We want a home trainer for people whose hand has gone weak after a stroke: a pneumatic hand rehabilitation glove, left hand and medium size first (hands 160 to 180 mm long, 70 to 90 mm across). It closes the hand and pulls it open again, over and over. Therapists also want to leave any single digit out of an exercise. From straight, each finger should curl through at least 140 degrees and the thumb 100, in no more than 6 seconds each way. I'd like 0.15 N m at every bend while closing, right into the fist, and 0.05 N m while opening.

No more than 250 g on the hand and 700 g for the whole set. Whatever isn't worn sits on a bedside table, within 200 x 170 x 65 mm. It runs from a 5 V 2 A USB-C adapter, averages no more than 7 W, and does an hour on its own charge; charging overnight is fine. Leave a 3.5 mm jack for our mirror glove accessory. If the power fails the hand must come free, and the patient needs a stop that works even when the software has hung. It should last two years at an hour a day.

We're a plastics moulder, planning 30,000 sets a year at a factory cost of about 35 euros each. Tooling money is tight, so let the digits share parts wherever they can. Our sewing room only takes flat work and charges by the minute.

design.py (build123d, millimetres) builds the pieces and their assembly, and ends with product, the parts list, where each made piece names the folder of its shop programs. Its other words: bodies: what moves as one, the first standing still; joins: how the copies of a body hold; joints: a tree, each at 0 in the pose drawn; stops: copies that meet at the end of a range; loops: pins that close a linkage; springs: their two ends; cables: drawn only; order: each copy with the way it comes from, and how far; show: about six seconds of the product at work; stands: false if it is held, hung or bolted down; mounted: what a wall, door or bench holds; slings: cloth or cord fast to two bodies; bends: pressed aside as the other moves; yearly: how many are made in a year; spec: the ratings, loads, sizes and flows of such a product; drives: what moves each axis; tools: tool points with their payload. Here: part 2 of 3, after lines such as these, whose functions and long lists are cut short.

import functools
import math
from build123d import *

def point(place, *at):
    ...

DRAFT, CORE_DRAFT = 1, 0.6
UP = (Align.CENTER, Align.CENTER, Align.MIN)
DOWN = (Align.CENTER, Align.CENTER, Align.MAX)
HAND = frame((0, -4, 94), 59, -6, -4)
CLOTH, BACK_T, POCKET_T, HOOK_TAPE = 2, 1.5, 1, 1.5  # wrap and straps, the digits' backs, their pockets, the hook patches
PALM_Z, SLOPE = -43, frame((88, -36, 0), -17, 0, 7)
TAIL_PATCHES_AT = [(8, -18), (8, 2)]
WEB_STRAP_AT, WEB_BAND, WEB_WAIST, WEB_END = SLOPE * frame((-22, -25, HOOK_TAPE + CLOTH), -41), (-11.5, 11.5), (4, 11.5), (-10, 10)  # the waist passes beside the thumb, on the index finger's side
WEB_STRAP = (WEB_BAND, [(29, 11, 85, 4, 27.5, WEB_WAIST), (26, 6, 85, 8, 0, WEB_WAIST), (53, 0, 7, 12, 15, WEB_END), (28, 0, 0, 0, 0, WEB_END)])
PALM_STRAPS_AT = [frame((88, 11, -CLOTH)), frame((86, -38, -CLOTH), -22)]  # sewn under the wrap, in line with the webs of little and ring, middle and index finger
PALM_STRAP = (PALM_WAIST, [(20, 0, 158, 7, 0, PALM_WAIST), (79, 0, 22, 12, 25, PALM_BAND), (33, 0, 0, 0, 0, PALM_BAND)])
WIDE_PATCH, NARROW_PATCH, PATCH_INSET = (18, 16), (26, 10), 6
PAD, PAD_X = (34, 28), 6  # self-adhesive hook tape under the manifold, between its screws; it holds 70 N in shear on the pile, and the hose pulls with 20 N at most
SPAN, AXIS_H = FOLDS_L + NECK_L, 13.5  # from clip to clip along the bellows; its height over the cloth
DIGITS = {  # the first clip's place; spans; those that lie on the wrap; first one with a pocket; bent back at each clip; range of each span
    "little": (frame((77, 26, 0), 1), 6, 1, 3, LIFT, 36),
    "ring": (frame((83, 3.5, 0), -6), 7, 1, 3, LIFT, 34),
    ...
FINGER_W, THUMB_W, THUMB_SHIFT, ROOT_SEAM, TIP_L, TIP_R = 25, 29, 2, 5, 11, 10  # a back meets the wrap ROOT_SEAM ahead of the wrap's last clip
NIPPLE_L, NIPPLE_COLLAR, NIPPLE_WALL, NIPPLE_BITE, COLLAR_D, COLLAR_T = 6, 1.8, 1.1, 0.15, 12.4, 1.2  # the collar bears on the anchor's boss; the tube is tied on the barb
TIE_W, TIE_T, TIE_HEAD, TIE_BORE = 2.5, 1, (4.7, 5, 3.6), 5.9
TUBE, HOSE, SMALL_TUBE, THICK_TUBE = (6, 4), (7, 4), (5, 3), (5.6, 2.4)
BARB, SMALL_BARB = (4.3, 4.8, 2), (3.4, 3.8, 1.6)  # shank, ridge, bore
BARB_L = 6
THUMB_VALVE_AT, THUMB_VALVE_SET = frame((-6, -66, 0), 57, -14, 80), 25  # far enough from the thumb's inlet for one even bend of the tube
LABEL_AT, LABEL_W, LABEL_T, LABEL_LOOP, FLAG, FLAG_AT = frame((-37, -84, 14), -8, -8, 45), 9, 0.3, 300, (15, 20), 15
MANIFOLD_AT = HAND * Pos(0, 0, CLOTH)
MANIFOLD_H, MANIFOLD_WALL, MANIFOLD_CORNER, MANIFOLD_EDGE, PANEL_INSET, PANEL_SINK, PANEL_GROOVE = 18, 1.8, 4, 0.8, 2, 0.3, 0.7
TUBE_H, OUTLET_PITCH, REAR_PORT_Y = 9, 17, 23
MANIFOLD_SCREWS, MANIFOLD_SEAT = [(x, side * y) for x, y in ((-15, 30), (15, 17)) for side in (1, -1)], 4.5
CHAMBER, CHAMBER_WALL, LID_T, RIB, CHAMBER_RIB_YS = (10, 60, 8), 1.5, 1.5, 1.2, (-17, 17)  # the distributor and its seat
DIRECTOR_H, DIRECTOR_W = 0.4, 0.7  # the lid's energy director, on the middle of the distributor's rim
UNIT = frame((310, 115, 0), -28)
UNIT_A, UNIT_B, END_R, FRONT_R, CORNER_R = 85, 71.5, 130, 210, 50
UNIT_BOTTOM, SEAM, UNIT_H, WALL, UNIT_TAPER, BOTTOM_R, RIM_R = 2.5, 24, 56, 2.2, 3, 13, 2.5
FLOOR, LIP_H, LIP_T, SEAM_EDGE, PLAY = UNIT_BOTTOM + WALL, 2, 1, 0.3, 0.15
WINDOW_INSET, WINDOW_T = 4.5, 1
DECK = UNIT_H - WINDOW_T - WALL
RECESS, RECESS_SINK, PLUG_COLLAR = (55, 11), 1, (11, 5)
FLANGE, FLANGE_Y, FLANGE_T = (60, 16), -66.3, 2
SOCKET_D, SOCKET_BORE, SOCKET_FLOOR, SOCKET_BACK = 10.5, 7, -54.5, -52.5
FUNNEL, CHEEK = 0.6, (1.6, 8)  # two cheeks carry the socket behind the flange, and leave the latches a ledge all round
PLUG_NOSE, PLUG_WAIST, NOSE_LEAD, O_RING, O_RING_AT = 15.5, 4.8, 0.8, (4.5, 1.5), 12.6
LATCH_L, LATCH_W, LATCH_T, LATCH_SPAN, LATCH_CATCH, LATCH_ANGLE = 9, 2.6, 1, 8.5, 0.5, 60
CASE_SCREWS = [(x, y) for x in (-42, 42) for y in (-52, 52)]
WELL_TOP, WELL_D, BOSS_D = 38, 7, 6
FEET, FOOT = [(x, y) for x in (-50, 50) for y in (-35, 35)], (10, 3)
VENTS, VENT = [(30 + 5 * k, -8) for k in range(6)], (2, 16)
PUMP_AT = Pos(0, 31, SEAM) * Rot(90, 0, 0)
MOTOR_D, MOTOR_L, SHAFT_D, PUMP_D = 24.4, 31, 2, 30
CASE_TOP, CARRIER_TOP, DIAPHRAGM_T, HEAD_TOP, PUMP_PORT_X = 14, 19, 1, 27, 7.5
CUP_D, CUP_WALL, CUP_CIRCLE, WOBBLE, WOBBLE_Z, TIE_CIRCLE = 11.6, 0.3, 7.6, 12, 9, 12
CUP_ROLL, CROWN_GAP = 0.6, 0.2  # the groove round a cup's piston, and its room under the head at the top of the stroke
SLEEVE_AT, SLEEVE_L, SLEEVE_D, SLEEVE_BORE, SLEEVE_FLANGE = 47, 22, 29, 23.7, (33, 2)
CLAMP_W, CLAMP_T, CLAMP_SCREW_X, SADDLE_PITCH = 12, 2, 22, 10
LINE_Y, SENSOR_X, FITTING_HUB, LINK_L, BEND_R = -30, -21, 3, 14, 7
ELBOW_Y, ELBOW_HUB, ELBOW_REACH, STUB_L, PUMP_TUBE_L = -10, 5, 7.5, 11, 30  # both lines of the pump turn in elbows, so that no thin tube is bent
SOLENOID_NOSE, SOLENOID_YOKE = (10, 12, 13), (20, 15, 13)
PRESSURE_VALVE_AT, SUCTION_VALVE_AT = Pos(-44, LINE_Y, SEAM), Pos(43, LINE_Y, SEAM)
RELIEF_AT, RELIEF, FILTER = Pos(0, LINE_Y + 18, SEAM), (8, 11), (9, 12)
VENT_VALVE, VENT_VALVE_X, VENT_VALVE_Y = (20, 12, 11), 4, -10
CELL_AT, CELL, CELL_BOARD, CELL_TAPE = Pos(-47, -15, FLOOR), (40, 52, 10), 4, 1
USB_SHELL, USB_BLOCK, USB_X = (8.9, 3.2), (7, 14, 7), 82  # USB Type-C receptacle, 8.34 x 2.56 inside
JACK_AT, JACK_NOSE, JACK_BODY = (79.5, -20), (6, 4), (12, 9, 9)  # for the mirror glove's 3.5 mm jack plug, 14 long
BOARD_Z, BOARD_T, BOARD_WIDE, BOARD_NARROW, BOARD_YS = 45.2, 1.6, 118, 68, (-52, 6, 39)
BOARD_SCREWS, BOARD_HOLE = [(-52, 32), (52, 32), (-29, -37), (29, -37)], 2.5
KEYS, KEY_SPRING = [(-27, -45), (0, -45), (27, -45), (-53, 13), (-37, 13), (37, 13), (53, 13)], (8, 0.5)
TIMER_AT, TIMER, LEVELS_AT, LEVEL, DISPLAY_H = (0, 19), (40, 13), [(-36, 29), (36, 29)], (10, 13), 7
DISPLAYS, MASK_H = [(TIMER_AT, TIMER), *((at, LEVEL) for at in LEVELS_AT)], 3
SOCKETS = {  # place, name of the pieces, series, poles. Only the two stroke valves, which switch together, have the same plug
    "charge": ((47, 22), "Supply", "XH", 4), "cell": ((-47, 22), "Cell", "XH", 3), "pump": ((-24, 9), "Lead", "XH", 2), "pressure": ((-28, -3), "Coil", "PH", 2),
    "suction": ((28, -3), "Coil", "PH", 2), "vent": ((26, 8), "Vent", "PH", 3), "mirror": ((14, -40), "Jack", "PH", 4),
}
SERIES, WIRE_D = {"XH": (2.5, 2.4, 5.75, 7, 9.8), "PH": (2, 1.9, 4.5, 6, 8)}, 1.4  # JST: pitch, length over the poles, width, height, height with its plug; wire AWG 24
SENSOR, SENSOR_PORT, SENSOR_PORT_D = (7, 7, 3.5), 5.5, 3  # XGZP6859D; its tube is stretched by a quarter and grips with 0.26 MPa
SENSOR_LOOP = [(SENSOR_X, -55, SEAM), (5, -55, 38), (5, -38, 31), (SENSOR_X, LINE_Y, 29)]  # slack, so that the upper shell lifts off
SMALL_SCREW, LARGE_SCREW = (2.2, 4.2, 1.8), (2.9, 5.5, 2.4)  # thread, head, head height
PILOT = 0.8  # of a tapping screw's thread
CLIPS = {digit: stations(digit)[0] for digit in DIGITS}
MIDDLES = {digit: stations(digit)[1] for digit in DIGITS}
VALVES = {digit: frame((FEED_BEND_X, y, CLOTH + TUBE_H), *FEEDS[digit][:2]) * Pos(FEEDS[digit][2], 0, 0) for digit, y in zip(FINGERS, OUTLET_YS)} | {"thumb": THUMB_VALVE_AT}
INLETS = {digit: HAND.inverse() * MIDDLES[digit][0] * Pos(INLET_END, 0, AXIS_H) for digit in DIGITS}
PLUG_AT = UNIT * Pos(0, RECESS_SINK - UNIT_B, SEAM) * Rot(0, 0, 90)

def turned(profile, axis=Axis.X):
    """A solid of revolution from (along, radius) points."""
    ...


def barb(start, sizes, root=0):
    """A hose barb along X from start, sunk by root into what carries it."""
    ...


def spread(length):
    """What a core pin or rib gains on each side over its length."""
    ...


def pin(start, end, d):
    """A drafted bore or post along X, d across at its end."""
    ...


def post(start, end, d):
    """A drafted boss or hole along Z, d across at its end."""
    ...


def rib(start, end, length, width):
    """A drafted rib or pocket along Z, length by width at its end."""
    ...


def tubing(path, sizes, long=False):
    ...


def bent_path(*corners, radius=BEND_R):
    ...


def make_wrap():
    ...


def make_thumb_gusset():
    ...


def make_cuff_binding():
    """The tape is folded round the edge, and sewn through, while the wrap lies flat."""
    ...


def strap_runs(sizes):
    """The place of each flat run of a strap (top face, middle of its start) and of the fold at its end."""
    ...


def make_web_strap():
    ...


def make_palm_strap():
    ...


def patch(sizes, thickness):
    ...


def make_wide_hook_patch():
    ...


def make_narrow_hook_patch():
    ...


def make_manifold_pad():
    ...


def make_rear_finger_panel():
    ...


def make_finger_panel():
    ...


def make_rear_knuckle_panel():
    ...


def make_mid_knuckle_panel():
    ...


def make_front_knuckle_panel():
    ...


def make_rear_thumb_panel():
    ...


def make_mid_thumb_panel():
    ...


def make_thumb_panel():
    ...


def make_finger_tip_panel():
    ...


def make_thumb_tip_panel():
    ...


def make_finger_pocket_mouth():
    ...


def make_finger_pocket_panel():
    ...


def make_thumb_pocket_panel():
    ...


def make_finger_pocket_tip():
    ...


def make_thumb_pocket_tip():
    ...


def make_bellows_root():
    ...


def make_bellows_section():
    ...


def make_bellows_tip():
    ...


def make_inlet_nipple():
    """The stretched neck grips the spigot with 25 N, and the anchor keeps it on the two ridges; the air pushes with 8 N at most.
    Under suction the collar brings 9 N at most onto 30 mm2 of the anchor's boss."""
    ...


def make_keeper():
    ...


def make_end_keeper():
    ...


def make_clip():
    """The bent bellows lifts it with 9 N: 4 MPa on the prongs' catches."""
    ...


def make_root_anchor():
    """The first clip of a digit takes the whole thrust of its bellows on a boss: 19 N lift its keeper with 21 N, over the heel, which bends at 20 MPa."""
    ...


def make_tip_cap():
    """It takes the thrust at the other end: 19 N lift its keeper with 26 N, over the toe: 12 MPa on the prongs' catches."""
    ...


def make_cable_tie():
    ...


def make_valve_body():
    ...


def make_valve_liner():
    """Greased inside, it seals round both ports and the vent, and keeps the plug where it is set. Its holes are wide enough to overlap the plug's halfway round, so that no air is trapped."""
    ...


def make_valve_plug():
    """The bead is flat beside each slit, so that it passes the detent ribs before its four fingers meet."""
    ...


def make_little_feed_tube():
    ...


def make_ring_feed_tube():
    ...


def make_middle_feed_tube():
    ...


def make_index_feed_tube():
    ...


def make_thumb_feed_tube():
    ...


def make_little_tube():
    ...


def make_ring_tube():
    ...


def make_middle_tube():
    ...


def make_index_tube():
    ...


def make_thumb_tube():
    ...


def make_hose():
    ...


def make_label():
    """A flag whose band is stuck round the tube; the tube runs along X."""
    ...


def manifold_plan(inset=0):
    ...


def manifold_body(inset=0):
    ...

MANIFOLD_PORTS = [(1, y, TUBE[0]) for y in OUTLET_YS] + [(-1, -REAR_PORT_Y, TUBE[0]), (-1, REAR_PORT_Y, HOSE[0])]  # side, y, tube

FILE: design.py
CHAMBER_Z = TUBE_H - CHAMBER[2] / 2


def manifold_notches(play):
    """Where the tubes pass the cover's wall: round at the top, and open downward."""
    with BuildPart() as notches:
        for side, y, d in MANIFOLD_PORTS:
            with BuildSketch(Plane.YZ.offset(side * 18)):
                with Locations((y, TUBE_H)):
                    Circle(d / 2 + play)
                    Polygon((-d / 2 - play, 0), (-d / 2 - play - 0.2, -TUBE_H - 1), (d / 2 + play + 0.2, -TUBE_H - 1), (d / 2 + play, 0), align=None)
            extrude(amount=side * 12)
    return notches.solids()


def make_manifold_cover():
    ceiling = MANIFOLD_H - MANIFOLD_WALL
    with BuildPart() as cover:
        add(manifold_body())
        add(manifold_body(MANIFOLD_WALL), mode=Mode.SUBTRACT)
        with BuildSketch(Plane.XY.offset(MANIFOLD_H)):  # the matt panel
            add(manifold_plan(PANEL_INSET))
        extrude(amount=-PANEL_SINK, mode=Mode.SUBTRACT)
        with BuildSketch(Plane.XY.offset(MANIFOLD_H)):  # the groove round it
            add(manifold_plan(PANEL_INSET))
            add(manifold_plan(PANEL_INSET + PANEL_GROOVE), mode=Mode.SUBTRACT)
        extrude(amount=-2 * PANEL_SINK, mode=Mode.SUBTRACT)
        with Locations(*MANIFOLD_SCREWS):
            add(post(ceiling, MANIFOLD_SEAT, 2.1 * SMALL_SCREW[0]))
            add(post(MANIFOLD_SEAT, ceiling, PILOT * SMALL_SCREW[0] - 0.1), mode=Mode.SUBTRACT)
        with Locations(*[(0, y) for y in CHAMBER_RIB_YS]):  # forks that hold the distributor down
            add(rib(ceiling, CHAMBER_Z + CHAMBER[2] - 1, CHAMBER[0] + 4, RIB))
        add(rib(0, CHAMBER_Z + CHAMBER[2] + LID_T + 0.1, CHAMBER[0] + 2 * PLAY, CHAMBER[1]), mode=Mode.SUBTRACT)
        add(manifold_notches(0.1), mode=Mode.SUBTRACT)
    return cover.part


def make_manifold_base():
    with BuildPart() as base:
        add(manifold_body())  # tongues that close the notches under the tubes
        with BuildSketch(Plane.XY.offset(TUBE_H + TUBE[0])):
            add(manifold_plan(MANIFOLD_WALL + 0.5))
        extrude(amount=-TUBE_H - TUBE[0], taper=DRAFT, mode=Mode.SUBTRACT)
        add(Compound(manifold_notches(-0.05)), mode=Mode.INTERSECT)
        for side, y, d in MANIFOLD_PORTS:
            with Locations((side * 24, y, TUBE_H)):
                Cylinder(d / 2 + 0.1, 14, rotation=(0, 90, 0), mode=Mode.SUBTRACT)
                with Locations((0, 0, -1.8)):
                    Box(14, d + 1, d, align=UP, mode=Mode.SUBTRACT)
        with BuildSketch():
            add(manifold_plan(MANIFOLD_WALL + PLAY))
        extrude(amount=MANIFOLD_WALL, taper=DRAFT)
        with Locations(*MANIFOLD_SCREWS):
            add(post(MANIFOLD_WALL, MANIFOLD_SEAT, SMALL_SCREW[1] + 3))
            add(post(0, MANIFOLD_SEAT - 1.8, SMALL_SCREW[1] + 0.5), mode=Mode.SUBTRACT)
            Cylinder(BOARD_HOLE / 2, 3 * MANIFOLD_SEAT, mode=Mode.SUBTRACT)
        with GridLocations(CHAMBER[0] - 6, CHAMBER[1] + 1, 2, 2):  # saddles for the ends of the distributor
            add(rib(MANIFOLD_WALL, CHAMBER_Z + 2, RIB, 5))
        with Locations((0, 0, CHAMBER_Z)):
            Box(CHAMBER[0], CHAMBER[1] + 2 * PLAY, MANIFOLD_H, align=UP, mode=Mode.SUBTRACT)
    return base.part


def chamber_room():
    with BuildPart() as room:
        with BuildSketch(Plane.XY.offset(CHAMBER[2] / 2)):
            RectangleRounded(CHAMBER[0] - 2 * CHAMBER_WALL, CHAMBER[1] - 2 * CHAMBER_WALL, 1.5)
        extrude(amount=CHAMBER_WALL - CHAMBER[2], taper=DRAFT)
        fillet(room.faces().sort_by(Axis.Z)[0].edges(), 0.6)
    return room.part


def distributor_airways(side):
    with BuildPart() as bores:
        with Locations(*[Pos(0, y, 0) * Rot(0, 0, 90 - 90 * side) for s, y, _ in MANIFOLD_PORTS if s == side]):
            add(pin(CHAMBER[0] / 2 + BARB_L + 1, 2, BARB[2]))
    return bores.part


def make_distributor():
    with BuildPart() as body:
        with BuildSketch():
            RectangleRounded(*CHAMBER[:2], 3)
        extrude(amount=CHAMBER[2] / 2, both=True, taper=DRAFT)
        with Locations(*[Pos(0, y, 0) * Rot(0, 0, 90 - 90 * side) for side, y, _ in MANIFOLD_PORTS]):
            add(barb(CHAMBER[0] / 2, BARB, root=1))
        add(chamber_room(), mode=Mode.SUBTRACT)
        for side in (1, -1):
            add(distributor_airways(side), mode=Mode.SUBTRACT)
    return body.part


def make_distributor_lid():
    """Drawn as moulded: the weld melts the director into the rim, until the lid lies on it."""
    with BuildPart() as lid:
        with BuildSketch():
            RectangleRounded(*CHAMBER[:2], 3)
        extrude(amount=LID_T, taper=DRAFT)
        with BuildSketch():  # a tongue locates it for the weld
            RectangleRounded(CHAMBER[0] - 2 * CHAMBER_WALL - 0.1, CHAMBER[1] - 2 * CHAMBER_WALL - 0.1, 1.5)
            offset(amount=-1, mode=Mode.SUBTRACT)
        extrude(amount=-1)
        with BuildSketch(mode=Mode.PRIVATE) as rim:
            RectangleRounded(CHAMBER[0] - CHAMBER_WALL, CHAMBER[1] - CHAMBER_WALL, 3 - CHAMBER_WALL / 2)
        with BuildSketch(Plane.XZ):
            with Locations(((CHAMBER[0] - CHAMBER_WALL) / 2, 0)):
                Polygon((-DIRECTOR_W / 2, 0), (0, -DIRECTOR_H), (DIRECTOR_W / 2, 0), align=None)
        sweep(path=rim.wire())
    return lid.part


# ---------------------------------------------------------------- pump unit: case

def unit_plan(inset=0):
    with BuildSketch() as plan:
        with Locations((UNIT_A - END_R, 0)):
            Circle(END_R - inset)
        for centre, radius in (((END_R - UNIT_A, 0), END_R), ((0, UNIT_B - FRONT_R), FRONT_R), ((0, FRONT_R - UNIT_B), FRONT_R)):
            with Locations(centre):
                Circle(radius - inset, mode=Mode.INTERSECT)
        fillet([v for v in plan.vertices() if abs(v.X) > 1 and abs(v.Y) > 1], CORNER_R - inset)
    return plan.sketch


@functools.cache
def unit_body(side, inset=0):
    """The case above (1) or below (-1) its seam, or what lies so far inside it."""
    end, edge = (UNIT_H - (WINDOW_T if inset else 0), RIM_R) if side > 0 else (UNIT_BOTTOM, BOTTOM_R)
    with BuildPart() as body:
        with BuildSketch(Plane.XY.offset(SEAM)):
            add(unit_plan(inset))
        extrude(amount=end - SEAM - side * inset, taper=UNIT_TAPER)
        fillet(body.faces().sort_by(Axis.Z)[-1 if side > 0 else 0].edges(), max(edge - inset, 1))
    return body.part


def port_openings():
    """The oblong recess at the front, and the mouths of the two sockets at the right, all on the seam."""
    with BuildPart() as openings:
        with BuildSketch(Plane.XZ.offset(UNIT_B - 8)):
            with Locations((0, SEAM)):
                SlotOverall(RECESS[0] + 2 * PLAY, RECESS[1] + 2 * PLAY)
        extrude(amount=12)
        with BuildSketch(Plane.YZ.offset(JACK_AT[0])):
            with Locations((0, SEAM)):
                SlotOverall(USB_SHELL[0] + 2 * PLAY, USB_SHELL[1] + 2 * PLAY)
            with Locations((JACK_AT[1], SEAM)):
                Circle(JACK_NOSE[0] / 2 + PLAY)
        extrude(amount=8)
    return openings.solids()


def port_holders(side):
    """Slotted ribs, in which the port insert and the two sockets are caught between the shells."""
    start = (DECK + 0.5) if side > 0 else (FLOOR - 0.5)
    with BuildPart() as holders:
        with Locations(*[(x * (FLANGE[0] / 2 - 4), FLANGE_Y) for x in (1, -1)]):
            add(rib(start, SEAM + side * (RECESS[1] / 2 - 1), RIB, 12))
        with Locations(*[(USB_X - 4, y * (USB_BLOCK[1] / 2 - 2)) for y in (1, -1)]):
            add(rib(start, SEAM + side * 1, 14, RIB))
        with Locations(*[(JACK_AT[0] - JACK_BODY[0] / 2, JACK_AT[1] + y * (JACK_BODY[1] / 2 - 1.5)) for y in (1, -1)]):
            add(rib(start, SEAM + side * (JACK_NOSE[0] / 2), JACK_BODY[0] + 9, RIB))
        add(unit_body(side, WALL / 2), mode=Mode.INTERSECT)
        with Locations((JACK_AT[0] - JACK_BODY[0] / 2, JACK_AT[1])):
            add(rib(SEAM, SEAM + side * (JACK_BODY[2] / 2 + PLAY), JACK_BODY[0] + 2 * PLAY, JACK_BODY[1]), mode=Mode.SUBTRACT)
        with Locations((0, FLANGE_Y + FLANGE_T / 2)):
            add(rib(SEAM, SEAM + side * (FLANGE[1] / 2 + PLAY), FLANGE[0], FLANGE_T + 2 * PLAY), mode=Mode.SUBTRACT)
        with Locations((USB_X - USB_BLOCK[0] - PLAY + 6, 0)):
            add(rib(SEAM, SEAM + side * (USB_BLOCK[2] / 2 + PLAY), 12, USB_BLOCK[1]), mode=Mode.SUBTRACT)
    return holders.solids()


def lower_sinks():
    """What is sunk into the lower shell from below: screw wells, vents, the cores of two bosses, the seats of the feet."""
    with BuildPart() as sinks:
        with Locations(*CASE_SCREWS):
            add(post(0, WELL_TOP - WALL, WELL_D))
            Cylinder(LARGE_SCREW[0] / 2 + 0.2, WELL_TOP, align=UP)
        with Locations(*[(x, y, 0) for x, y in VENTS]):
            add(rib(0, FLOOR, *VENT))
        with Locations(*[(x * CLAMP_SCREW_X, SLEEVE_AT) for x in (1, -1)]):
            add(post(0, SEAM - 11, BOSS_D / 2))
        with Locations(*FEET):
            Cylinder(FOOT[0] / 2 + 0.3, FOOT[1], align=UP)
    return sinks.solids()


def make_lower_shell():
    with BuildPart() as shell:
        add(unit_body(-1))
        chamfer(shell.faces().sort_by(Axis.Z)[-1].edges(), SEAM_EDGE)
        add(unit_body(-1, WALL), mode=Mode.SUBTRACT)
        with BuildSketch(Plane.XY.offset(SEAM)):  # the lip that locates the upper shell
            add(unit_plan(WALL - LIP_T))
            add(unit_plan(WALL), mode=Mode.SUBTRACT)
        extrude(amount=LIP_H)
        with Locations((0, -UNIT_B, SEAM)):
            Box(FLANGE[0] + 2, 14, LIP_H, align=UP, mode=Mode.SUBTRACT)
        with Locations((UNIT_A, 0, SEAM), (UNIT_A, JACK_AT[1], SEAM)):
            Box(16, USB_BLOCK[1] + 2, LIP_H, align=UP, mode=Mode.SUBTRACT)
        add(port_openings(), mode=Mode.SUBTRACT)
        add(port_holders(-1))
        with BuildPart(mode=Mode.ADD):  # what stands on the floor
            with Locations(*[(0, SLEEVE_AT + y * SADDLE_PITCH / 2) for y in (1, -1)]):
                add(rib(FLOOR - 1, SEAM - 4, SLEEVE_D + 5, RIB))
            with Locations((0, SLEEVE_AT, SEAM)):
                Cylinder(SLEEVE_D / 2, SLEEVE_L, rotation=(90, 0, 0), mode=Mode.SUBTRACT)
            with Locations(*[(x * CLAMP_SCREW_X, SLEEVE_AT) for x in (1, -1)]):
                add(post(FLOOR - 1, SEAM, BOSS_D))
                add(post(SEAM, SEAM - 9, PILOT * LARGE_SCREW[0] - 0.1), mode=Mode.SUBTRACT)
            for place in (PRESSURE_VALVE_AT, SUCTION_VALVE_AT):  # the solenoids' cradles
                length, bottom = SOLENOID_NOSE[0] + SOLENOID_YOKE[0], SEAM - SOLENOID_YOKE[2] / 2
                with Locations((place.position.X - SOLENOID_NOSE[0] / 2 - SOLENOID_YOKE[0] / 2, LINE_Y)):
                    with GridLocations(12, 0, 2, 1):
                        add(rib(FLOOR - 1, SEAM, RIB, SOLENOID_YOKE[1] + 5))
                with Locations((place.position.X - SOLENOID_YOKE[0] / 2, LINE_Y)):
                    add(rib(FLOOR - 1, bottom + 1.8, length + 5, RIB))
                    add(rib(SEAM + 1, bottom, length + 2 * PLAY, SOLENOID_YOKE[1] + 2 * PLAY), mode=Mode.SUBTRACT)
            with Locations(CELL_AT * Pos(0, CELL[1] / 2, -FLOOR)):  # the cell's bay
                with Locations(*[(x * (CELL[0] / 2 + 1.5), 0) for x in (1, -1)]):
                    add(rib(FLOOR - 1, FLOOR + 6, RIB, CELL[1] * 0.6))
                with Locations((0, -CELL[1] / 2 - 1.5)):
                    add(rib(FLOOR - 1, FLOOR + 6, CELL[0] * 0.6, RIB))
            with Locations(*CASE_SCREWS):
                add(post(UNIT_BOTTOM, WELL_TOP, WELL_D + 3))
            with BuildPart(mode=Mode.INTERSECT):
                add(unit_body(-1, WALL / 2))
                add(unit_body(1, WALL / 2))
        add(lower_sinks(), mode=Mode.SUBTRACT)
    return shell.part


def digit_openings():
    with BuildPart() as openings:
        for at, (length, width) in DISPLAYS:
            with Locations(at):
                add(rib(DECK - MASK_H, UNIT_H, length + 0.8, width + 0.8))
    return openings.solids()


def make_upper_shell():
    with BuildPart() as shell:
        add(unit_body(1))
        chamfer(shell.faces().sort_by(Axis.Z)[0].edges(), SEAM_EDGE)
        add(unit_body(1, WALL), mode=Mode.SUBTRACT)
        with BuildSketch(Plane.XY.offset(SEAM)):  # the rebate for the lip
            add(unit_plan(WALL - LIP_T - PLAY))
        extrude(amount=LIP_H + 0.2, mode=Mode.SUBTRACT)
        with BuildSketch(Plane.XY.offset(UNIT_H)):
            add(unit_plan(WINDOW_INSET - PLAY))
        extrude(amount=-WINDOW_T, mode=Mode.SUBTRACT)
        add(port_openings(), mode=Mode.SUBTRACT)
        add(port_holders(1))
        with Locations(*CASE_SCREWS):
            add(post(DECK, WELL_TOP, BOSS_D))
            add(post(WELL_TOP, DECK, PILOT * LARGE_SCREW[0] - 0.15), mode=Mode.SUBTRACT)
        with Locations(*BOARD_SCREWS):
            add(post(DECK, BOARD_Z + BOARD_T, 2.1 * SMALL_SCREW[0]))
            add(post(BOARD_Z + BOARD_T, DECK, PILOT * SMALL_SCREW[0] - 0.05), mode=Mode.SUBTRACT)
        with Locations(*[(place.position.X - 1, LINE_Y) for place in (PRESSURE_VALVE_AT, SUCTION_VALVE_AT)]):  # keep the solenoids in their cradles
            add(rib(DECK, SEAM + SOLENOID_YOKE[2] / 2 + PLAY, SOLENOID_NOSE[0], RIB))
        for at, (length, width) in DISPLAYS:  # the light mask round the digits
            with Locations(at):
                add(rib(DECK, DECK - MASK_H, length + 1 + 2 * RIB, width + 1 + 2 * RIB))
        add(digit_openings(), mode=Mode.SUBTRACT)
    return shell.part


def make_window():
    with BuildPart() as window:
        with BuildSketch():
            add(unit_plan(WINDOW_INSET))
        extrude(amount=WINDOW_T)
    return window.part


LATCH_HOLE, SOCKET_MOUTH = LATCH_SPAN + 2 * PLAY, RECESS_SINK - UNIT_B + LATCH_L + 0.4


def insert_front_bores():
    """The round hole for the plug's latches with its funnel, the socket for its O-ring, and the airway behind it."""
    face, hole, bore = RECESS_SINK - UNIT_B, LATCH_HOLE / 2, SOCKET_BORE / 2
    with BuildPart() as bores:
        with Locations(Rot(0, 0, 90)):
            add(turned([(face - 1, 0), (face - 1, hole + FUNNEL), (face, hole + FUNNEL), (face + 2 * FUNNEL, hole + 0.05), (FLANGE_Y + FLANGE_T, hole), (SOCKET_MOUTH, hole - 0.3),
                        (SOCKET_MOUTH + 1.4, bore + spread(SOCKET_FLOOR - SOCKET_MOUTH - 1.4)), (SOCKET_FLOOR, bore), (SOCKET_FLOOR, 0)]))
            add(pin(SOCKET_FLOOR, SOCKET_BACK + BARB_L, SMALL_BARB[2]))
    return bores.part


def insert_pockets():
    """Cored out from behind, on both sides of the socket."""
    with BuildPart() as pockets:
        with BuildSketch(Plane.XZ.offset(-FLANGE_Y - FLANGE_T)):
            with GridLocations(RECESS[0] / 2 + 3.5, 0, 2, 1):
                RectangleRounded(RECESS[0] / 2 - 11, RECESS[1] - 3.5, 1)
        extrude(amount=FLANGE_T + 1, taper=DRAFT)
    return pockets.solids()


def make_port_insert():
    with BuildPart() as insert:
        with BuildSketch(Plane.XZ.offset(-FLANGE_Y)):
            SlotOverall(*RECESS)
        extrude(amount=6, taper=DRAFT)
        with Locations((0, FRONT_R - UNIT_B)):
            Cylinder(FRONT_R - RECESS_SINK, 2 * RECESS[1], mode=Mode.INTERSECT)
        with BuildSketch(Plane.XZ.offset(-FLANGE_Y)):
            RectangleRounded(*FLANGE, 2)
        extrude(amount=-FLANGE_T)
        add(insert_pockets(), mode=Mode.SUBTRACT)
        room = LATCH_HOLE + 2 * LATCH_CATCH + 1
        with BuildSketch():  # the cheeks
            with Locations((0, FLANGE_Y)):
                Rectangle(room + 2 * CHEEK[0], SOCKET_MOUTH + CHEEK[0] - FLANGE_Y, align=(Align.CENTER, Align.MIN))
                Rectangle(room, SOCKET_MOUTH - FLANGE_Y, align=(Align.CENTER, Align.MIN), mode=Mode.SUBTRACT)
        extrude(amount=CHEEK[1] / 2, both=True, taper=CORE_DRAFT)
        with Locations(Rot(0, 0, 90)):
            add(turned([(SOCKET_MOUTH, 0), (SOCKET_MOUTH, SOCKET_D / 2), (SOCKET_BACK, SOCKET_D / 2), (SOCKET_BACK, 0)]))
            add(barb(SOCKET_BACK, SMALL_BARB))
        add(insert_front_bores(), mode=Mode.SUBTRACT)
    return insert.part


def plug_airway(side):
    return pin(PLUG_NOSE + 1 if side > 0 else -PLUG_COLLAR[1] - BARB_L - 1, 0, BARB[2])


def make_hose_plug():
    """Two latches hook behind the flange of the port insert, however the plug is turned."""
    collar, length = PLUG_COLLAR
    nose, waist, root, groove = SOCKET_BORE / 2 - 0.1, PLUG_WAIST / 2, O_RING[0] / 2 + 0.15, 0.7 * O_RING[1]
    arm, crest, behind = LATCH_SPAN / 2, LATCH_HOLE / 2 + LATCH_CATCH, FLANGE_Y + FLANGE_T + UNIT_B - RECESS_SINK
    shoulder = behind + (crest - arm) / math.tan(math.radians(LATCH_ANGLE))
    with BuildPart() as plug:
        add(turned([(-1, 0), (-1, arm), (behind, arm), (shoulder, crest), (shoulder + 0.4, crest), (LATCH_L, arm - 0.3), (LATCH_L, 0)]))
        Box(3 * LATCH_L, collar, LATCH_W, mode=Mode.INTERSECT)
        Box(3 * LATCH_L, LATCH_SPAN - 2 * LATCH_T, collar, mode=Mode.SUBTRACT)
        add(turned([(-length, 0), (-length, collar / 2 - 1), (1 - length, collar / 2), (0, collar / 2), (0, waist), (LATCH_L, waist), (LATCH_L + 1.5, nose), (O_RING_AT - groove, nose), (O_RING_AT - groove, root),
                    (O_RING_AT + groove, root), (O_RING_AT + groove, nose), (PLUG_NOSE - 1.2, nose), (PLUG_NOSE, nose - NOSE_LEAD), (PLUG_NOSE, 0)]))
        with Locations(Rot(0, 0, 180)):
            add(barb(length, BARB))
        for side in (1, -1):
            add(plug_airway(side), mode=Mode.SUBTRACT)
    return plug.part


def make_o_ring():
    with BuildPart() as ring:
        Torus((O_RING[0] + O_RING[1]) / 2, O_RING[1] / 2)
    return ring.part


def make_foot():
    with BuildPart() as foot:
        Cone(FOOT[0] * 0.42, FOOT[0] / 2, FOOT[1], align=DOWN)
    return foot.part


def tapping_screw(sizes, length):
    d, head, high = sizes
    with BuildPart() as screw:
        add(turned([(-length, 0), (-length, d / 10), (0.8 * d - length, d / 2), (0, d / 2), (0, head / 2), (0.58 * high, head / 2), (high, head / 3), (high, 0)], Axis.Z))
        with Locations((0, 0, high)):
            with PolarLocations(0, 2, angular_range=180):
                Box(d, d / 4, high / 2, align=DOWN, mode=Mode.SUBTRACT)
    return screw.part


def make_manifold_screw():
    return tapping_screw(SMALL_SCREW, 9.5)


def make_board_screw():
    return tapping_screw(SMALL_SCREW, 6.5)


def make_case_screw():
    return tapping_screw(LARGE_SCREW, 9.5)


# ---------------------------------------------------------------- pump unit: the pump, along Z from the motor's face
# A crank rocks a plate that works three rubber cups: 3 x 95 mm2 x 3.2 mm at 5500 rpm give 5 L/min

ROCKER_AT = Pos(0, 0, WOBBLE_Z) * Rot(0, WOBBLE, 0)
CUP_STROKE = 2 * CUP_CIRCLE * math.sin(math.radians(WOBBLE))
CUPS = [Rot(0, 0, 90 + 120 * k) * Pos(CUP_CIRCLE, 0, 0) for k in range(3)]
TIES = [Rot(0, 0, 30 + 120 * k) * Pos(TIE_CIRCLE, 0, 0) for k in range(3)]
TERMINALS = [(x * 8.5, 0, -MOTOR_L - 3) for x in (1, -1)]


def make_pump_motor():
    with BuildPart() as motor:
        Cylinder(MOTOR_D / 2, MOTOR_L, align=DOWN)
        fillet(motor.edges().filter_by(GeomType.CIRCLE), 0.8)
        with Locations((0, 0, -MOTOR_L)):
            Cylinder(3.2, 1.5, align=DOWN)
        Cylinder(3.2, 1.5, align=UP)
        with Locations(*TERMINALS):
            Box(0.5, 2, 3, align=UP)
        with Locations((0, 0, 1.5)):
            Cylinder(SHAFT_D / 2 + 0.03, MOTOR_L, align=DOWN, mode=Mode.SUBTRACT)
    return motor.part


def make_pump_crank():
    with BuildPart() as crank:
        with Locations((0, 0, 1.6)):
            Cylinder(SHAFT_D / 2, MOTOR_L, align=DOWN)
            Cylinder(4, 3.4, align=UP)
        with Locations(ROCKER_AT):
            Cylinder(0.83, 6.6, align=DOWN, mode=Mode.SUBTRACT)
    return crank.part


def make_pump_rocker():
    with BuildPart() as rocker:
        with BuildSketch():
            Circle(3)
            with PolarLocations(CUP_CIRCLE / 2, 3, start_angle=90):
                SlotCenterToCenter(CUP_CIRCLE, 5.5)
            with Locations(*CUPS):
                Circle(1.3, mode=Mode.SUBTRACT)
        extrude(amount=0.7, both=True)
        Cylinder(1.8, 3, align=DOWN)
        Cylinder(0.8, 6.5, align=DOWN)
    return rocker.part


def pump_ring(bottom, top):
    with BuildPart() as ring:
        with BuildSketch(Plane.XY.offset(bottom)):
            Circle(PUMP_D / 2)
            with Locations(*TIES):
                Circle(1, mode=Mode.SUBTRACT)
        extrude(amount=top - bottom)
    return ring.part

def make_pump_crank_case():
    with BuildPart() as case:
        add(pump_ring(0, CASE_TOP))
        with BuildSketch(Plane.XY.offset(1.4)):
            Circle(PUMP_D / 2 - 1)
            with Locations(*TIES):
                Circle(2.4, mode=Mode.SUBTRACT)
        extrude(amount=CASE_TOP, mode=Mode.SUBTRACT)
        Cylinder(3.2, 4, mode=Mode.SUBTRACT)
    return case.part


def make_pump_cup_carrier():
    with BuildPart() as carrier:
        add(pump_ring(CASE_TOP, CARRIER_TOP))
        with Locations(*CUPS):
            Cylinder(CUP_D / 2 + CUP_WALL, CARRIER_TOP, align=UP, mode=Mode.SUBTRACT)
    return carrier.part


def pump_cup(eye):
    """A solid piston, buttoned into the rocker at this height, on a skirt that rolls half as far as the piston moves."""
    bore, piston, rise = CUP_D / 2, CUP_D / 2 - CUP_ROLL, eye - WOBBLE_Z + CUP_STROKE / 2
    crown = CARRIER_TOP + DIAPHRAGM_T - CROWN_GAP - CUP_STROKE + rise
    roll, outer, core = crown - rise / 2, bore + CUP_WALL, piston - CUP_WALL
    with BuildPart() as cup:
        with BuildSketch(Plane.XZ):
            with BuildLine():
                Polyline((core, roll), (core, eye + 3.3), (2.5, eye + 1.3), (1.1, eye + 1.3), (1.1, eye - 1.2), (1.9, eye - 1.2), (0.8, eye - 2.6), (0, eye - 2.6),
                         (0, crown), (piston, crown), (piston, roll))
                TangentArc((piston, roll), (bore, roll), tangent=(0, -1))
                Polyline((bore, roll), (bore, CARRIER_TOP), (outer, CARRIER_TOP), (outer, roll))
                TangentArc((outer, roll), (core, roll), tangent=(0, -1))
            make_face()
        revolve(axis=Axis.Z)
    return cup.part


def make_pump_diaphragm():
    """Drawn free; the head squeezes its flange by a sixth."""
    top = CARRIER_TOP + 1.2 * DIAPHRAGM_T
    with BuildPart() as diaphragm:
        add(pump_ring(CARRIER_TOP, top))
        for cup in CUPS:
            with Locations(cup):
                Cylinder(CUP_D / 2, top, align=UP, mode=Mode.SUBTRACT)
                add(pump_cup(point(ROCKER_AT * cup, 0, 0, 0).Z))
    return diaphragm.part


def make_pump_head():
    with BuildPart() as head:
        add(pump_ring(CARRIER_TOP + DIAPHRAGM_T, HEAD_TOP))
        chamfer(head.faces().sort_by(Axis.Z)[-1].outer_wire().edges(), 0.6)
        with Locations(*[Pos(x * PUMP_PORT_X, 0, 0) * Rot(0, -90, 0) for x in (1, -1)]):
            add(barb(HEAD_TOP, SMALL_BARB))
            add(pin(HEAD_TOP + BARB_L, HEAD_TOP - 4, SMALL_BARB[2]), mode=Mode.SUBTRACT)
    return head.part


def make_pump_tie_screw():
    return tapping_screw((2, 3.8, 1.5), 20)


def make_pump_sleeve():
    (flange, thick), half = SLEEVE_FLANGE, SLEEVE_L / 2
    return turned([(-half, SLEEVE_BORE / 2), (-half, flange / 2), (thick - half, flange / 2), (thick - half, SLEEVE_D / 2), (half - thick, SLEEVE_D / 2),
                   (half - thick, flange / 2), (half, flange / 2), (half, SLEEVE_BORE / 2)], Axis.Z)


def make_pump_clamp():
    radius = SLEEVE_D / 2 - 0.2  # squeezes the sleeve
    with BuildPart() as clamp:
        with BuildSketch(Plane.XZ):
            Circle(radius + CLAMP_T)
            Rectangle(2 * CLAMP_SCREW_X + 9, 2 * CLAMP_T)
            Circle(radius, mode=Mode.SUBTRACT)
            split(bisect_by=Plane.ZX)
        extrude(amount=CLAMP_W, both=True)
        with BuildSketch():
            RectangleRounded(2 * CLAMP_SCREW_X + 8, CLAMP_W, 3)
            with Locations(*[(x * CLAMP_SCREW_X, 0) for x in (1, -1)]):
                Circle(LARGE_SCREW[0] / 2 + 0.2, mode=Mode.SUBTRACT)
        extrude(amount=SLEEVE_D, taper=DRAFT, mode=Mode.INTERSECT)
    return clamp.part


# ---------------------------------------------------------------- pump unit: solenoid valves, fittings, tubes

NOSE_END, YOKE_END, SIDE_PORT = SOLENOID_NOSE[0] / 2, SOLENOID_NOSE[0] / 2 + SOLENOID_YOKE[0], SOLENOID_NOSE[1] / 2


def make_solenoid_nose():
    """The common port is at the side; the port at +X opens when the coil is on."""
    with BuildPart() as nose:
        Box(*SOLENOID_NOSE)
        fillet(nose.edges().filter_by(Axis.X), 2)
        for start, turn in ((NOSE_END, 0), (SIDE_PORT, 90)):
            with Locations(Rot(0, 0, turn)):
                add(barb(start, SMALL_BARB))
                add(pin(start + BARB_L, start - 2, SMALL_BARB[2]), mode=Mode.SUBTRACT)
    return nose.part


def make_solenoid_coil():
    """The port at -X is open while the coil is off."""
    length, width, height = SOLENOID_YOKE
    with BuildPart() as coil:
        with Locations((-NOSE_END - length / 2, 0, 0)):
            Box(length, width, height)
            Box(length - 2.4, width - 2.4, height, mode=Mode.SUBTRACT)
            Cylinder(height / 2 - 0.6, length, rotation=(0, 90, 0))
        with Locations(Rot(0, 0, 180)):
            add(barb(YOKE_END, SMALL_BARB))
            add(pin(YOKE_END + BARB_L, YOKE_END - 2, SMALL_BARB[2]), mode=Mode.SUBTRACT)
    return coil.part


def make_cross():
    with BuildPart() as body:
        Box(2 * FITTING_HUB, 2 * FITTING_HUB, 5)
        with PolarLocations(0, 4):
            add(barb(FITTING_HUB, SMALL_BARB))
            add(pin(FITTING_HUB + BARB_L, 1, SMALL_BARB[2]), mode=Mode.SUBTRACT)
        Box(2.4, 2.4, 2.4, mode=Mode.SUBTRACT)
    return body.part


VENT_VALVE_AT = Pos(VENT_VALVE_X, VENT_VALVE_Y, FLOOR + CELL_TAPE + VENT_VALVE[2] / 2)


def make_vent_valve():
    """Open to the room while its coil is off."""
    length, width, height = VENT_VALVE
    with BuildPart() as valve:
        with Locations((length / 2, 0, 0)):
            Box(length, width, height)
            with Locations((0, 0, 1.2)):
                Box(length - 2.4, width, height, mode=Mode.SUBTRACT)
            Cylinder(height / 2 - 0.6, length, rotation=(0, 90, 0))
        with Locations(Rot(0, 0, 180)):
            add(barb(0, SMALL_BARB))
            add(pin(BARB_L, -2, SMALL_BARB[2]), mode=Mode.SUBTRACT)
    return valve.part


def make_vent_tape():
    return patch((VENT_VALVE[0] - 1, VENT_VALVE[1] - 1), CELL_TAPE)


def make_relief_valve():
    with BuildPart() as valve:
        Cylinder(RELIEF[0] / 2, RELIEF[1], rotation=(-90, 0, 0), align=UP)
        with Locations(Rot(0, 0, -90)):
            add(barb(0, SMALL_BARB))
            add(pin(BARB_L, -2, SMALL_BARB[2]), mode=Mode.SUBTRACT)
        with Locations((0, RELIEF[1], 0)):
            Cylinder(1, 3, rotation=(90, 0, 0), mode=Mode.SUBTRACT)
    return valve.part


def make_filter():
    return turned([(0, SMALL_TUBE[1] / 2), (0, FILTER[0] / 2), (FILTER[1], FILTER[0] / 2), (FILTER[1], 0), (BARB_L + 2, 0), (BARB_L + 2, SMALL_TUBE[1] / 2)])


def make_elbow():
    with BuildPart() as body:
        Box(ELBOW_HUB, ELBOW_HUB, ELBOW_HUB)
        with PolarLocations(0, 2, angular_range=180):
            add(barb(ELBOW_REACH - BARB_L, SMALL_BARB))
            add(pin(ELBOW_REACH, 1, SMALL_BARB[2]), mode=Mode.SUBTRACT)
        Box(2.4, 2.4, 2.4, mode=Mode.SUBTRACT)
    return body.part


def straight_tube(length):
    return tubing(bent_path((-length / 2, 0, 0), (length / 2, 0, 0)), SMALL_TUBE)


def make_stub_tube():
    return straight_tube(STUB_L)


def make_pump_tube():
    return straight_tube(PUMP_TUBE_L)


def make_link_tube():
    return straight_tube(LINK_L)


def make_sensor_tube():
    return tubing(bent_path((SENSOR_X, LINE_Y - FITTING_HUB - 0.3, SEAM), *SENSOR_LOOP, (SENSOR_X, LINE_Y, BOARD_Z - SENSOR[2] - 0.3)), THICK_TUBE)


def make_vent_tube():
    end = point(VENT_VALVE_AT, -0.3, 0, 0)
    return tubing(bent_path((SENSOR_X, LINE_Y + FITTING_HUB + 0.3, SEAM), (SENSOR_X, LINE_Y + 14, SEAM), (SENSOR_X + 4, end.Y, end.Z), end), THICK_TUBE)


def make_port_tube():
    return tubing(bent_path((0, LINE_Y - FITTING_HUB - 0.3, SEAM), (0, SOCKET_BACK + 0.3, SEAM)), SMALL_TUBE)


# ---------------------------------------------------------------- pump unit: electrics

def board_outline():
    front, step, rear = BOARD_YS
    half = [(BOARD_NARROW / 2, front), (BOARD_NARROW / 2, step), (BOARD_WIDE / 2, step), (BOARD_WIDE / 2, rear)]
    with BuildSketch() as outline:
        Polygon(*half, *[(-x, y) for x, y in half[::-1]], align=None)
        fillet(outline.vertices(), 2)
    return outline.sketch


def make_board():
    with BuildPart() as board:
        with BuildSketch():
            add(board_outline())
            with Locations(*BOARD_SCREWS):
                Circle(BOARD_HOLE / 2, mode=Mode.SUBTRACT)
        extrude(amount=BOARD_T)
    return board.part


SEGMENTS = [(0, 4.4, 4.4, 1), (0, 0, 4.4, 1), (0, -4.4, 4.4, 1)] + [(x * 2.9, y * 2.2, 1, 3.4) for x in (1, -1) for y in (1, -1)]


def display(sizes, digits):
    with BuildPart() as module:
        Box(*sizes, DISPLAY_H, align=UP)
        with BuildSketch(Plane.XY.offset(DISPLAY_H)):
            for x, y, length, width in SEGMENTS:
                with GridLocations(sizes[0] / digits, 0, digits, 1):
                    with Locations((x, y)):
                        Rectangle(length, width)
        extrude(amount=-0.3, mode=Mode.SUBTRACT)
    return module.part


def make_timer_display():
    return display(TIMER, 4)


def make_level_display():
    return display(LEVEL, 1)


def make_key_spring():
    """As fitted between board and deck; free, it is 8 long. Its coils are a tube"""
    d, wire = KEY_SPRING
    with BuildPart() as spring:
        with BuildSketch():
            Circle(d / 2)
            Circle(d / 2 - wire, mode=Mode.SUBTRACT)
        extrude(amount=DECK - BOARD_Z - BOARD_T)
    return spring.part


def make_pressure_sensor():
    with BuildPart() as sensor:
        Box(*SENSOR, align=DOWN)
        Cylinder(SENSOR_PORT_D / 2, SENSOR[2] + SENSOR_PORT, align=DOWN)
        with Locations((0, 0, -SENSOR[2])):
            Cylinder(0.5, SENSOR_PORT, align=DOWN, mode=Mode.SUBTRACT)
    return sensor.part


def plug_shape(lead, play=0):
    _, _, series, poles = SOCKETS[lead]
    pitch, _, width, height, mated = SERIES[series]
    with BuildPart() as plug:
        with Locations((0, 0, -1.5)):
            Box(pitch * poles + 0.7 + play, 0.7 * width + play, mated - 1.5, align=DOWN)
            with Locations((0, 0.4 * width, 0)):  # the key
                Box(1.2 + play, 0.2 * width, height - 1.5, align=DOWN)
    return plug.part


def lead_socket(lead):
    _, _, series, poles = SOCKETS[lead]
    pitch, over, width, height, _ = SERIES[series]
    with BuildPart() as socket:
        Box(pitch * poles + over, width, height, align=DOWN)
        add(plug_shape(lead, -0.06), mode=Mode.SUBTRACT)  # the plug holds by friction
    return socket.part


def make_lead_socket():
    return lead_socket("pump")


def make_lead_plug():
    return plug_shape("pump")


def make_cell_socket():
    return lead_socket("cell")


def make_cell_plug():
    return plug_shape("cell")


def make_supply_socket():
    return lead_socket("charge")


def make_supply_plug():
    return plug_shape("charge")


def make_coil_socket():
    return lead_socket("pressure")


def make_coil_plug():
    return plug_shape("pressure")


def make_vent_socket():
    return lead_socket("vent")


def make_vent_plug():
    return plug_shape("vent")


def make_jack_socket():
    return lead_socket("mirror")


def make_jack_plug():
    return plug_shape("mirror")


def make_cell():
    width, length, thick = CELL
    with BuildPart() as cell:
        Box(width, length - CELL_BOARD, thick, align=(Align.CENTER, Align.MIN, Align.MIN))
        fillet(cell.edges().filter_by(Axis.Y), 0.3 * thick)
        with Locations((0, length - CELL_BOARD, thick / 2)):  # the protection board under its tape
            Box(width - 1.5, CELL_BOARD, 0.8 * thick, align=(Align.CENTER, Align.MIN, Align.CENTER))
    return cell.part


def make_cell_tape():
    return patch((CELL[0] - 8, CELL[1] - 12), CELL_TAPE)


def make_charging_socket():
    with BuildPart() as socket:
        Box(*USB_BLOCK, align=(Align.MAX, Align.CENTER, Align.CENTER))
        with BuildSketch(Plane.YZ):
            SlotOverall(*USB_SHELL)
        extrude(amount=UNIT_A - USB_X)
        with BuildSketch(Plane.YZ.offset(UNIT_A - USB_X)):
            SlotOverall(8.34, 2.56)
            Rectangle(6.7, 0.7, mode=Mode.SUBTRACT)
        extrude(amount=-6.2, mode=Mode.SUBTRACT)
    return socket.part


def make_mirror_socket():
    d, length = JACK_NOSE
    with BuildPart() as socket:
        Box(*JACK_BODY, align=(Align.MAX, Align.CENTER, Align.CENTER))
        Cylinder(d / 2, length, rotation=(0, 90, 0), align=UP)
        with Locations((length, 0, 0)):
            Cylinder(1.8, JACK_BODY[0] + length - 1, rotation=(0, 90, 0), align=DOWN, mode=Mode.SUBTRACT)
    return socket.part


# ---------------------------------------------------------------- where the copies lie

def cloth_of(digit, k):
    """The panel that is the back of a digit under its span k, and its place."""
    names = {"thumb": ["Rear thumb", "Mid thumb", "Thumb"], "little": ["Rear finger", "Finger"], "ring": ["Rear finger", "Finger"]}.get(digit, ["Rear knuckle", "Mid knuckle", "Front knuckle", "Finger"])
    over = Pos(0, 0, -BACK_T) * Rot(180, 0, 0) if digit == "middle" else Location()  # the middle finger takes the index finger's back, turned over
    return names[min(k - DIGITS[digit][2], len(names) - 1)] + " panel", MIDDLES[digit][k] * over


PLACES, COPY = {}, {}  # piece: the places of its copies; (role, digit, number): the name of that copy


def put(role, piece, place):
    PLACES.setdefault(piece, []).append(place)
    COPY[role] = f"{piece}-{len(PLACES[piece])}"


for digit, (_, groups, fixed, first_pocket, lift, _) in DIGITS.items():
    kind, aside = ("Thumb", Pos(0, THUMB_SHIFT, 0)) if digit == "thumb" else ("Finger", Location())
    for k, place in enumerate(CLIPS[digit]):
        put(("clip", digit, k), {0: "Root anchor", groups: "Tip cap"}.get(k, "Clip"), place)
        put(("keeper", digit, k), "Keeper" if 0 < k < groups else "End keeper", place)
    for k, place in enumerate(MIDDLES[digit]):
        put(("bellows", digit, k), "Bellows " + {0: "root", groups - 1: "tip"}.get(k, "section"), place * Pos(0, 0, AXIS_H) * Rot(0 if lift else 180 * k, 0, 0))
        if k >= fixed:
            put(("back", digit, k), *cloth_of(digit, k))
        if k >= first_pocket:
            put(("pocket", digit, k), f"{kind} pocket " + ("mouth" if k == first_pocket and kind == "Finger" else "panel"), place * aside)
    put(("back", digit, groups), f"{kind} tip panel", CLIPS[digit][groups])
    put(("pocket", digit, groups), f"{kind} pocket tip", CLIPS[digit][groups] * aside)
    put(("nipple", digit), "Inlet nipple", HAND * INLETS[digit])
    put(("tie", digit), "Cable tie", HAND * INLETS[digit] * Pos(-NIPPLE_COLLAR - TIE_HEAD[0] / 2 + 0.5, 0, 0) * Rot(-40, 0, 0))
    put(("valve", digit), "Valve body", HAND * VALVES[digit])
    put(("liner", digit), "Valve liner", HAND * VALVES[digit])
    put(("plug", digit), "Valve plug", HAND * VALVES[digit] * Rot(0, 0, THUMB_VALVE_SET if digit == "thumb" else 0))

for lead, (at, name, _, _) in SOCKETS.items():
    for part in ("socket", "plug"):
        put((part, lead), f"{name} {part}", UNIT * Pos(*at, BOARD_Z))

WEB_RUNS, PALM_RUNS = strap_runs(WEB_STRAP), strap_runs(PALM_STRAP)
PALM_STRAPS = [HAND * at for at in PALM_STRAPS_AT]
TAIL_PATCHES = [HAND * Pos(*at, PALM_Z - HOOK_TAPE) * Rot(180, 0, 0) for at in TAIL_PATCHES_AT]
WIDE_PATCHES = [HAND * WEB_STRAP_AT * Pos(PATCH_INSET + WIDE_PATCH[0] / 2, 0, -CLOTH), HAND * WEB_STRAP_AT * WEB_RUNS[-1][1] * Pos(-PATCH_INSET - WIDE_PATCH[0] / 2, 0, -CLOTH)]
NARROW_PATCHES = [at * PALM_RUNS[-1][1] * Pos(-PATCH_INSET - NARROW_PATCH[0] / 2, 0, -CLOTH) for at in PALM_STRAPS]
DISTRIBUTOR_AT = MANIFOLD_AT * Pos(0, 0, TUBE_H)
put(("tie", "hose"), "Cable tie", DISTRIBUTOR_AT * Pos(-CHAMBER[0] / 2 - TIE_HEAD[0] / 2 - 0.3, REAR_PORT_Y, 0) * Rot(-90, 0, 0))
PUMP = UNIT * PUMP_AT
SOLENOIDS = [UNIT * PRESSURE_VALVE_AT, UNIT * SUCTION_VALVE_AT]
LINKS = [UNIT * Pos(x, LINE_Y, SEAM) for x in (1.5 * SENSOR_X, 0.5 * SENSOR_X, -0.5 * SENSOR_X)] + [UNIT * Pos(0, LINE_Y - 0.5 * SENSOR_X, SEAM) * Rot(0, 0, 90)]
PUMP_LINES = [(-PUMP_PORT_X, PRESSURE_VALVE_AT.position.X), (PUMP_PORT_X, SUCTION_VALVE_AT.position.X)]  # outlet and inlet: x at the pump and at the valve
ELBOWS = [UNIT * Pos(x, ELBOW_Y, SEAM) * Rot(0, 0, turn) for line, turns in zip(PUMP_LINES, ((90, -90), (0, 180))) for x, turn in zip(line, turns)]
STUBS = [UNIT * Pos(x, ELBOW_Y + side * (ELBOW_HUB + STUB_L + 0.5) / 2, SEAM) * Rot(0, 0, 90) for line in PUMP_LINES for x, side in zip(line, (1, -1))]
BOARD_AT, BOARD_TOP = UNIT * Pos(0, 0, BOARD_Z), UNIT * Pos(0, 0, BOARD_Z + BOARD_T)
UPWARD = Rot(180, 0, 0)


def copies(piece, places):
    return [place * piece for place in places]


if __name__ == "__main__":
    assembly = Compound(children=[
        HAND * make_wrap(),  # Wrap-1
        HAND * make_thumb_gusset(),  # Thumb gusset-1
        HAND * make_cuff_binding(),  # Cuff binding-1
        HAND * WEB_STRAP_AT * make_web_strap(),  # Web strap-1
        *copies(make_palm_strap(), PALM_STRAPS),  # Palm strap
        *copies(make_wide_hook_patch(), WIDE_PATCHES + TAIL_PATCHES),  # Wide hook patch
        *copies(make_narrow_hook_patch(), NARROW_PATCHES),  # Narrow hook patch
        *copies(make_rear_finger_panel(), PLACES["Rear finger panel"]),  # Rear finger panel
        *copies(make_rear_knuckle_panel(), PLACES["Rear knuckle panel"]),  # Rear knuckle panel
        *copies(make_mid_knuckle_panel(), PLACES["Mid knuckle panel"]),  # Mid knuckle panel
        *copies(make_front_knuckle_panel(), PLACES["Front knuckle panel"]),  # Front knuckle panel
        *copies(make_finger_panel(), PLACES["Finger panel"]),  # Finger panel
        *copies(make_finger_tip_panel(), PLACES["Finger tip panel"]),  # Finger tip panel
        *copies(make_rear_thumb_panel(), PLACES["Rear thumb panel"]),  # Rear thumb panel
        *copies(make_mid_thumb_panel(), PLACES["Mid thumb panel"]),  # Mid thumb panel
        *copies(make_thumb_panel(), PLACES["Thumb panel"]),  # Thumb panel
        *copies(make_thumb_tip_panel(), PLACES["Thumb tip panel"]),  # Thumb tip panel
        *copies(make_finger_pocket_mouth(), PLACES["Finger pocket mouth"]),  # Finger pocket mouth
        *copies(make_finger_pocket_panel(), PLACES["Finger pocket panel"]),  # Finger pocket panel
        *copies(make_finger_pocket_tip(), PLACES["Finger pocket tip"]),  # Finger pocket tip
        *copies(make_thumb_pocket_panel(), PLACES["Thumb pocket panel"]),  # Thumb pocket panel
        *copies(make_thumb_pocket_tip(), PLACES["Thumb pocket tip"]),  # Thumb pocket tip
        *copies(make_clip(), PLACES["Clip"]),  # Clip
        *copies(make_root_anchor(), PLACES["Root anchor"]),  # Root anchor
        *copies(make_tip_cap(), PLACES["Tip cap"]),  # Tip cap
        *copies(make_keeper(), PLACES["Keeper"]),  # Keeper
        *copies(make_end_keeper(), PLACES["End keeper"]),  # End keeper
        *copies(make_bellows_root(), PLACES["Bellows root"]),  # Bellows root
        *copies(make_bellows_section(), PLACES["Bellows section"]),  # Bellows section
        *copies(make_bellows_tip(), PLACES["Bellows tip"]),  # Bellows tip
        *copies(make_inlet_nipple(), PLACES["Inlet nipple"]),  # Inlet nipple
        *copies(make_cable_tie(), PLACES["Cable tie"]),  # Cable tie
        *copies(make_valve_body(), PLACES["Valve body"]),  # Valve body
        *copies(make_valve_liner(), PLACES["Valve liner"]),  # Valve liner
        *copies(make_valve_plug(), PLACES["Valve plug"]),  # Valve plug
        HAND * make_little_feed_tube(),  # Little feed tube-1
        HAND * make_ring_feed_tube(),  # Ring feed tube-1
        HAND * make_middle_feed_tube(),  # Middle feed tube-1
        HAND * make_index_feed_tube(),  # Index feed tube-1
        HAND * make_thumb_feed_tube(),  # Thumb feed tube-1
        HAND * make_little_tube(),  # Little tube-1
        HAND * make_ring_tube(),  # Ring tube-1
        HAND * make_middle_tube(),  # Middle tube-1
        HAND * make_index_tube(),  # Index tube-1
        HAND * make_thumb_tube(),  # Thumb tube-1
        HAND * LABEL_AT * make_label(),  # Label-1
        MANIFOLD_AT * Pos(PAD_X, 0) * make_manifold_pad(),  # Manifold pad-1
        MANIFOLD_AT * make_manifold_base(),  # Manifold base-1
        MANIFOLD_AT * make_manifold_cover(),  # Manifold cover-1
        *copies(make_manifold_screw(), [MANIFOLD_AT * Pos(x, y, MANIFOLD_SEAT - MANIFOLD_WALL) * UPWARD for x, y in MANIFOLD_SCREWS]),  # Manifold screw
        DISTRIBUTOR_AT * make_distributor(),  # Distributor-1
        DISTRIBUTOR_AT * Pos(0, 0, CHAMBER[2] / 2) * make_distributor_lid(),  # Distributor lid-1
        Location() * make_hose(),  # Hose-1
        PLUG_AT * make_hose_plug(),  # Hose plug-1
        PLUG_AT * Pos(O_RING_AT, 0, 0) * Rot(0, 90, 0) * make_o_ring(),  # O-ring-1
        UNIT * make_lower_shell(),  # Lower shell-1
        UNIT * make_upper_shell(),  # Upper shell-1
        UNIT * Pos(0, 0, UNIT_H - WINDOW_T) * make_window(),  # Window-1
        UNIT * Pos(0, 0, SEAM) * make_port_insert(),  # Port insert-1
        *copies(make_case_screw(), [UNIT * Pos(x, y, WELL_TOP - WALL) * UPWARD for x, y in CASE_SCREWS] + [UNIT * Pos(x * CLAMP_SCREW_X, SLEEVE_AT, SEAM + CLAMP_T) for x in (1, -1)]),  # Case screw
        *copies(make_foot(), [UNIT * Pos(x, y, FOOT[1]) for x, y in FEET]),  # Foot
        PUMP * make_pump_motor(),  # Pump motor-1
        PUMP * make_pump_crank(),  # Pump crank-1
        PUMP * ROCKER_AT * make_pump_rocker(),  # Pump rocker-1
        PUMP * make_pump_crank_case(),  # Pump crank case-1
        PUMP * make_pump_cup_carrier(),  # Pump cup carrier-1
        PUMP * make_pump_diaphragm(),  # Pump diaphragm-1
        PUMP * make_pump_head(),  # Pump head-1
        *copies(make_pump_tie_screw(), [PUMP * tie * Pos(0, 0, HEAD_TOP) for tie in TIES]),  # Pump tie screw
        UNIT * Pos(0, SLEEVE_AT, SEAM) * Rot(90, 0, 0) * make_pump_sleeve(),  # Pump sleeve-1
        UNIT * Pos(0, SLEEVE_AT, SEAM) * make_pump_clamp(),  # Pump clamp-1
        *copies(make_solenoid_nose(), SOLENOIDS),  # Solenoid nose
        *copies(make_solenoid_coil(), SOLENOIDS),  # Solenoid coil
        *copies(make_cross(), [UNIT * Pos(x, LINE_Y, SEAM) for x in (0, SENSOR_X)]),  # Cross
        UNIT * VENT_VALVE_AT * make_vent_valve(),  # Vent valve-1
        UNIT * VENT_VALVE_AT * Pos(VENT_VALVE[0] / 2, 0, -VENT_VALVE[2] / 2) * make_vent_tape(),  # Vent tape-1
        UNIT * make_vent_tube(),  # Vent tube-1
        UNIT * RELIEF_AT * make_relief_valve(),  # Relief valve-1
        UNIT * SUCTION_VALVE_AT * Pos(NOSE_END + 0.3, 0, 0) * make_filter(),  # Filter-1
        *copies(make_elbow(), ELBOWS),  # Elbow
        *copies(make_stub_tube(), STUBS),  # Stub tube
        *copies(make_pump_tube(), [UNIT * Pos(sum(line) / 2, ELBOW_Y, SEAM) for line in PUMP_LINES]),  # Pump tube
        *copies(make_link_tube(), LINKS),  # Link tube
        UNIT * make_sensor_tube(),  # Sensor tube-1
        UNIT * make_port_tube(),  # Port tube-1
        BOARD_AT * make_board(),  # Board-1
        *copies(make_board_screw(), [BOARD_AT * Pos(x, y, 0) * UPWARD for x, y in BOARD_SCREWS]),  # Board screw
        BOARD_TOP * Pos(*TIMER_AT) * make_timer_display(),  # Timer display-1
        *copies(make_level_display(), [BOARD_TOP * Pos(*at) for at in LEVELS_AT]),  # Level display
        *copies(make_key_spring(), [BOARD_TOP * Pos(*at) for at in KEYS]),  # Key spring
        BOARD_AT * Pos(SENSOR_X, LINE_Y) * make_pressure_sensor(),  # Pressure sensor-1
        *copies(make_lead_socket(), PLACES["Lead socket"]),  # Lead socket
        *copies(make_lead_plug(), PLACES["Lead plug"]),  # Lead plug
        *copies(make_cell_socket(), PLACES["Cell socket"]),  # Cell socket
        *copies(make_cell_plug(), PLACES["Cell plug"]),  # Cell plug
        *copies(make_supply_socket(), PLACES["Supply socket"]),  # Supply socket
        *copies(make_supply_plug(), PLACES["Supply plug"]),  # Supply plug
        *copies(make_coil_socket(), PLACES["Coil socket"]),  # Coil socket
        *copies(make_coil_plug(), PLACES["Coil plug"]),  # Coil plug
        *copies(make_vent_socket(), PLACES["Vent socket"]),  # Vent socket
        *copies(make_vent_plug(), PLACES["Vent plug"]),  # Vent plug
        *copies(make_jack_socket(), PLACES["Jack socket"]),  # Jack socket
        *copies(make_jack_plug(), PLACES["Jack plug"]),  # Jack plug
        UNIT * CELL_AT * Pos(0, 0, CELL_TAPE) * make_cell(),  # Cell-1
        UNIT * CELL_AT * Pos(0, (CELL[1] - CELL_BOARD) / 2, CELL_TAPE) * make_cell_tape(),  # Cell tape-1
        UNIT * Pos(USB_X, 0, SEAM) * make_charging_socket(),  # Charging socket-1
        UNIT * Pos(*JACK_AT, SEAM) * make_mirror_socket(),  # Mirror socket-1
    ])


# ---------------------------------------------------------------- the product

def made(material, finish, *names, **more):
    return {name: {"folder": name.lower().replace(" ", "_"), "material": material, "finish": finish, **more} for name in names}


def bought(what, material, finish, *names, **more):
    return {name: {"bought": what, "material": material, "finish": finish, **more} for name in names}


def every(piece, count):
    return [f"{piece}-{k + 1}" for k in range(count)]


BLACK_CLOTH, BLUE_CLOTH, CASE_GREY = "#161618 fabric", "#2b3cb4 fabric", "#d4d5d6 plastic"
PUMP_NAME = "diaphragm air pump 3.7 V 5 W, 370 motor, 5 L/min free, +150 and -80 kPa shut off"
BELLOWS_RESIN = "polyester elastomer TPC-ET, blow moulding grade for boots, 45 Shore D, modulus 80 MPa, black"
SOLENOID_NAME = "miniature 3/2 solenoid air valve 3.7 V 0.9 W"
pieces = {
    # the cloth is neoprene, faced with loop pile (wrap and gusset) or four-way stretch jersey; the patches and the pad are hook tape
    **made("fabric", BLACK_CLOTH, "Wrap", "Thumb gusset", "Wide hook patch", "Narrow hook patch", "Manifold pad"),
    **bought("fold-over elastic binding tape 16 mm, cut to length", "fabric", "#242426 fabric", "Cuff binding"),
    **made("fabric", BLUE_CLOTH, "Rear finger panel", "Rear knuckle panel", "Mid knuckle panel", "Front knuckle panel", "Finger panel", "Rear thumb panel", "Mid thumb panel", "Thumb panel", flexible=True),
    **made("fabric", BLUE_CLOTH, "Web strap", "Palm strap", "Finger tip panel", "Thumb tip panel", "Finger pocket mouth", "Finger pocket panel", "Finger pocket tip", "Thumb pocket panel", "Thumb pocket tip"),
